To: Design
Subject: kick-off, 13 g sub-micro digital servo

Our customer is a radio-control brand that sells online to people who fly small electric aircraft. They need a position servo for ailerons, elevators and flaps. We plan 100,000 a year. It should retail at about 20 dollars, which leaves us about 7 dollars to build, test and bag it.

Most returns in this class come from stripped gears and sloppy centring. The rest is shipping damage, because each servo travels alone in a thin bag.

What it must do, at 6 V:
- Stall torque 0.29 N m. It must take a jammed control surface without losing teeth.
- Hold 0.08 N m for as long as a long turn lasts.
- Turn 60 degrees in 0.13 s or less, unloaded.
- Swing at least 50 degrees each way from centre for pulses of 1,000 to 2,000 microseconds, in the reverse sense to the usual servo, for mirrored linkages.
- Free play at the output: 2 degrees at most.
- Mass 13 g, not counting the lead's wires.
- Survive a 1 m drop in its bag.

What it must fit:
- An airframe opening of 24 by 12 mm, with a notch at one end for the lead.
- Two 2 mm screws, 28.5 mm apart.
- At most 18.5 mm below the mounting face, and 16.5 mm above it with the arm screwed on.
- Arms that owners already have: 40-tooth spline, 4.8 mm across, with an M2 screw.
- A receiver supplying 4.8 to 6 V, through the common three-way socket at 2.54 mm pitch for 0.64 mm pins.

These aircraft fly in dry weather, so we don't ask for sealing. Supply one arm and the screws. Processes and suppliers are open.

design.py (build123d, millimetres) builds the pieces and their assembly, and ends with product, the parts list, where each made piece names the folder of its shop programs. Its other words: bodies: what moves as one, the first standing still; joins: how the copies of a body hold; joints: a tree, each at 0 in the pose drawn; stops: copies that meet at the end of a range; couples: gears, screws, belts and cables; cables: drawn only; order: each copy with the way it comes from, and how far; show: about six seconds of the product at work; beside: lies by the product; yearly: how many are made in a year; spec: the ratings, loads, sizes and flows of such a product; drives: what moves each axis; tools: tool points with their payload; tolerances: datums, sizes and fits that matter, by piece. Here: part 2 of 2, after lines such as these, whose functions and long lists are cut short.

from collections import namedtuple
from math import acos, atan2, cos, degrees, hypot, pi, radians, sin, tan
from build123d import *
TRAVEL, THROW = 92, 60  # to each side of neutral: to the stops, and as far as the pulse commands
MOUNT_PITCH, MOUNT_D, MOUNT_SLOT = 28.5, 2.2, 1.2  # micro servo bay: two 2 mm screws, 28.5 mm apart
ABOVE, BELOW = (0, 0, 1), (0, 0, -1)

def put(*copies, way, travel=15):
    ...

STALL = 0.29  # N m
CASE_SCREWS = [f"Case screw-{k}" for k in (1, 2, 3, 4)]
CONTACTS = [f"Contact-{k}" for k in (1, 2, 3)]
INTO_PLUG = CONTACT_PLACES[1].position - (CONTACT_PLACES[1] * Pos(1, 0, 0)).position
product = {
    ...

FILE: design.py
    "order": [
        {"put": ["Middle case-1"]},
        put("Deck bush-1", way=BELOW),
        # The shaft is pressed into the rotor until its end is flush; it then stands in the deck as the second gear's axle
        {"group": "sensor", "steps": [{"put": ["Potentiometer-1", "Potentiometer rotor-1", *[f"Potentiometer leg-{k}" for k in (1, 2, 3)]]}, put("Sensor shaft-1", way=ABOVE, travel=5)]},
        put("@sensor", way=BELOW, travel=25),
        {"group": "motor", "steps": [{"put": ["Motor can-1", "Motor cap-1", "Motor tag-1", "Motor tag-2", "Motor rotor-1"]}, put("Motor pinion-1", way=ABOVE, travel=5)]},
        put("@motor", way=BELOW, travel=20),
        put("Gear pin-1", way=ABOVE),
        {"group": "first", "steps": [{"put": ["First wheel-1"]}, put("First pinion-1", way=ABOVE, travel=5)]},
        put("@first", way=ABOVE),
        {"group": "second", "steps": [{"put": ["Second wheel-1"]}, put("Second pinion-1", way=ABOVE, travel=5)]},
        put("@second", way=ABOVE),
        {"group": "third", "steps": [{"put": ["Third wheel-1"]}, put("Third pinion-1", way=ABOVE, travel=5)]},
        put("@third", way=ABOVE),
        {"group": "output", "steps": [{"put": ["Output gear-1"]}, put("Stop peg-1", way=(1, 0, 0))]},
        put("@output", way=ABOVE),  # pressed home, peg on flat, with an anvil under the shaft's lower end
        {"group": "top", "steps": [{"put": ["Top case-1"]}, put("Output bush-1", way=BELOW)]},
        put("@top", way=ABOVE),  # teeth, pin and bushes are greased first
        {"group": "plug", "steps": [{"put": ["Plug-1"]}, put(*CONTACTS, way=INTO_PLUG)]},
        put("@plug", way=ABOVE),
        put("Board-1", way=BELOW),  # the lead and the five wires are soldered to it first
        put("Bottom cover-1", way=BELOW),
        put(*CASE_SCREWS, way=BELOW, travel=22),
        put("Label-1", way=ABOVE),
        put("Horn-1", way=ABOVE),
        put("Mounting screw-1", "Mounting screw-2", "Horn screw-1", way=ABOVE),
    ],
    "beside": ["Mounting screw-1", "Mounting screw-2", "Horn screw-1"],
    "show": [
        {"move": {"output": THROW}, "seconds": 1},
        {"move": {"output": -THROW}, "seconds": 1.5},
        {"move": {"output": THROW / 2}, "seconds": 1},
        {"move": {"output": -THROW / 2}, "seconds": 1},
        {"move": {"output": 0}, "seconds": 1},
    ],
    "spec": {"grams": 13, "volts": 6, "mates": [["Top case-1", f"holes {MOUNT_PITCH}"]], "loads": [{"joint": "output", "newton_metres": STALL}]},
}
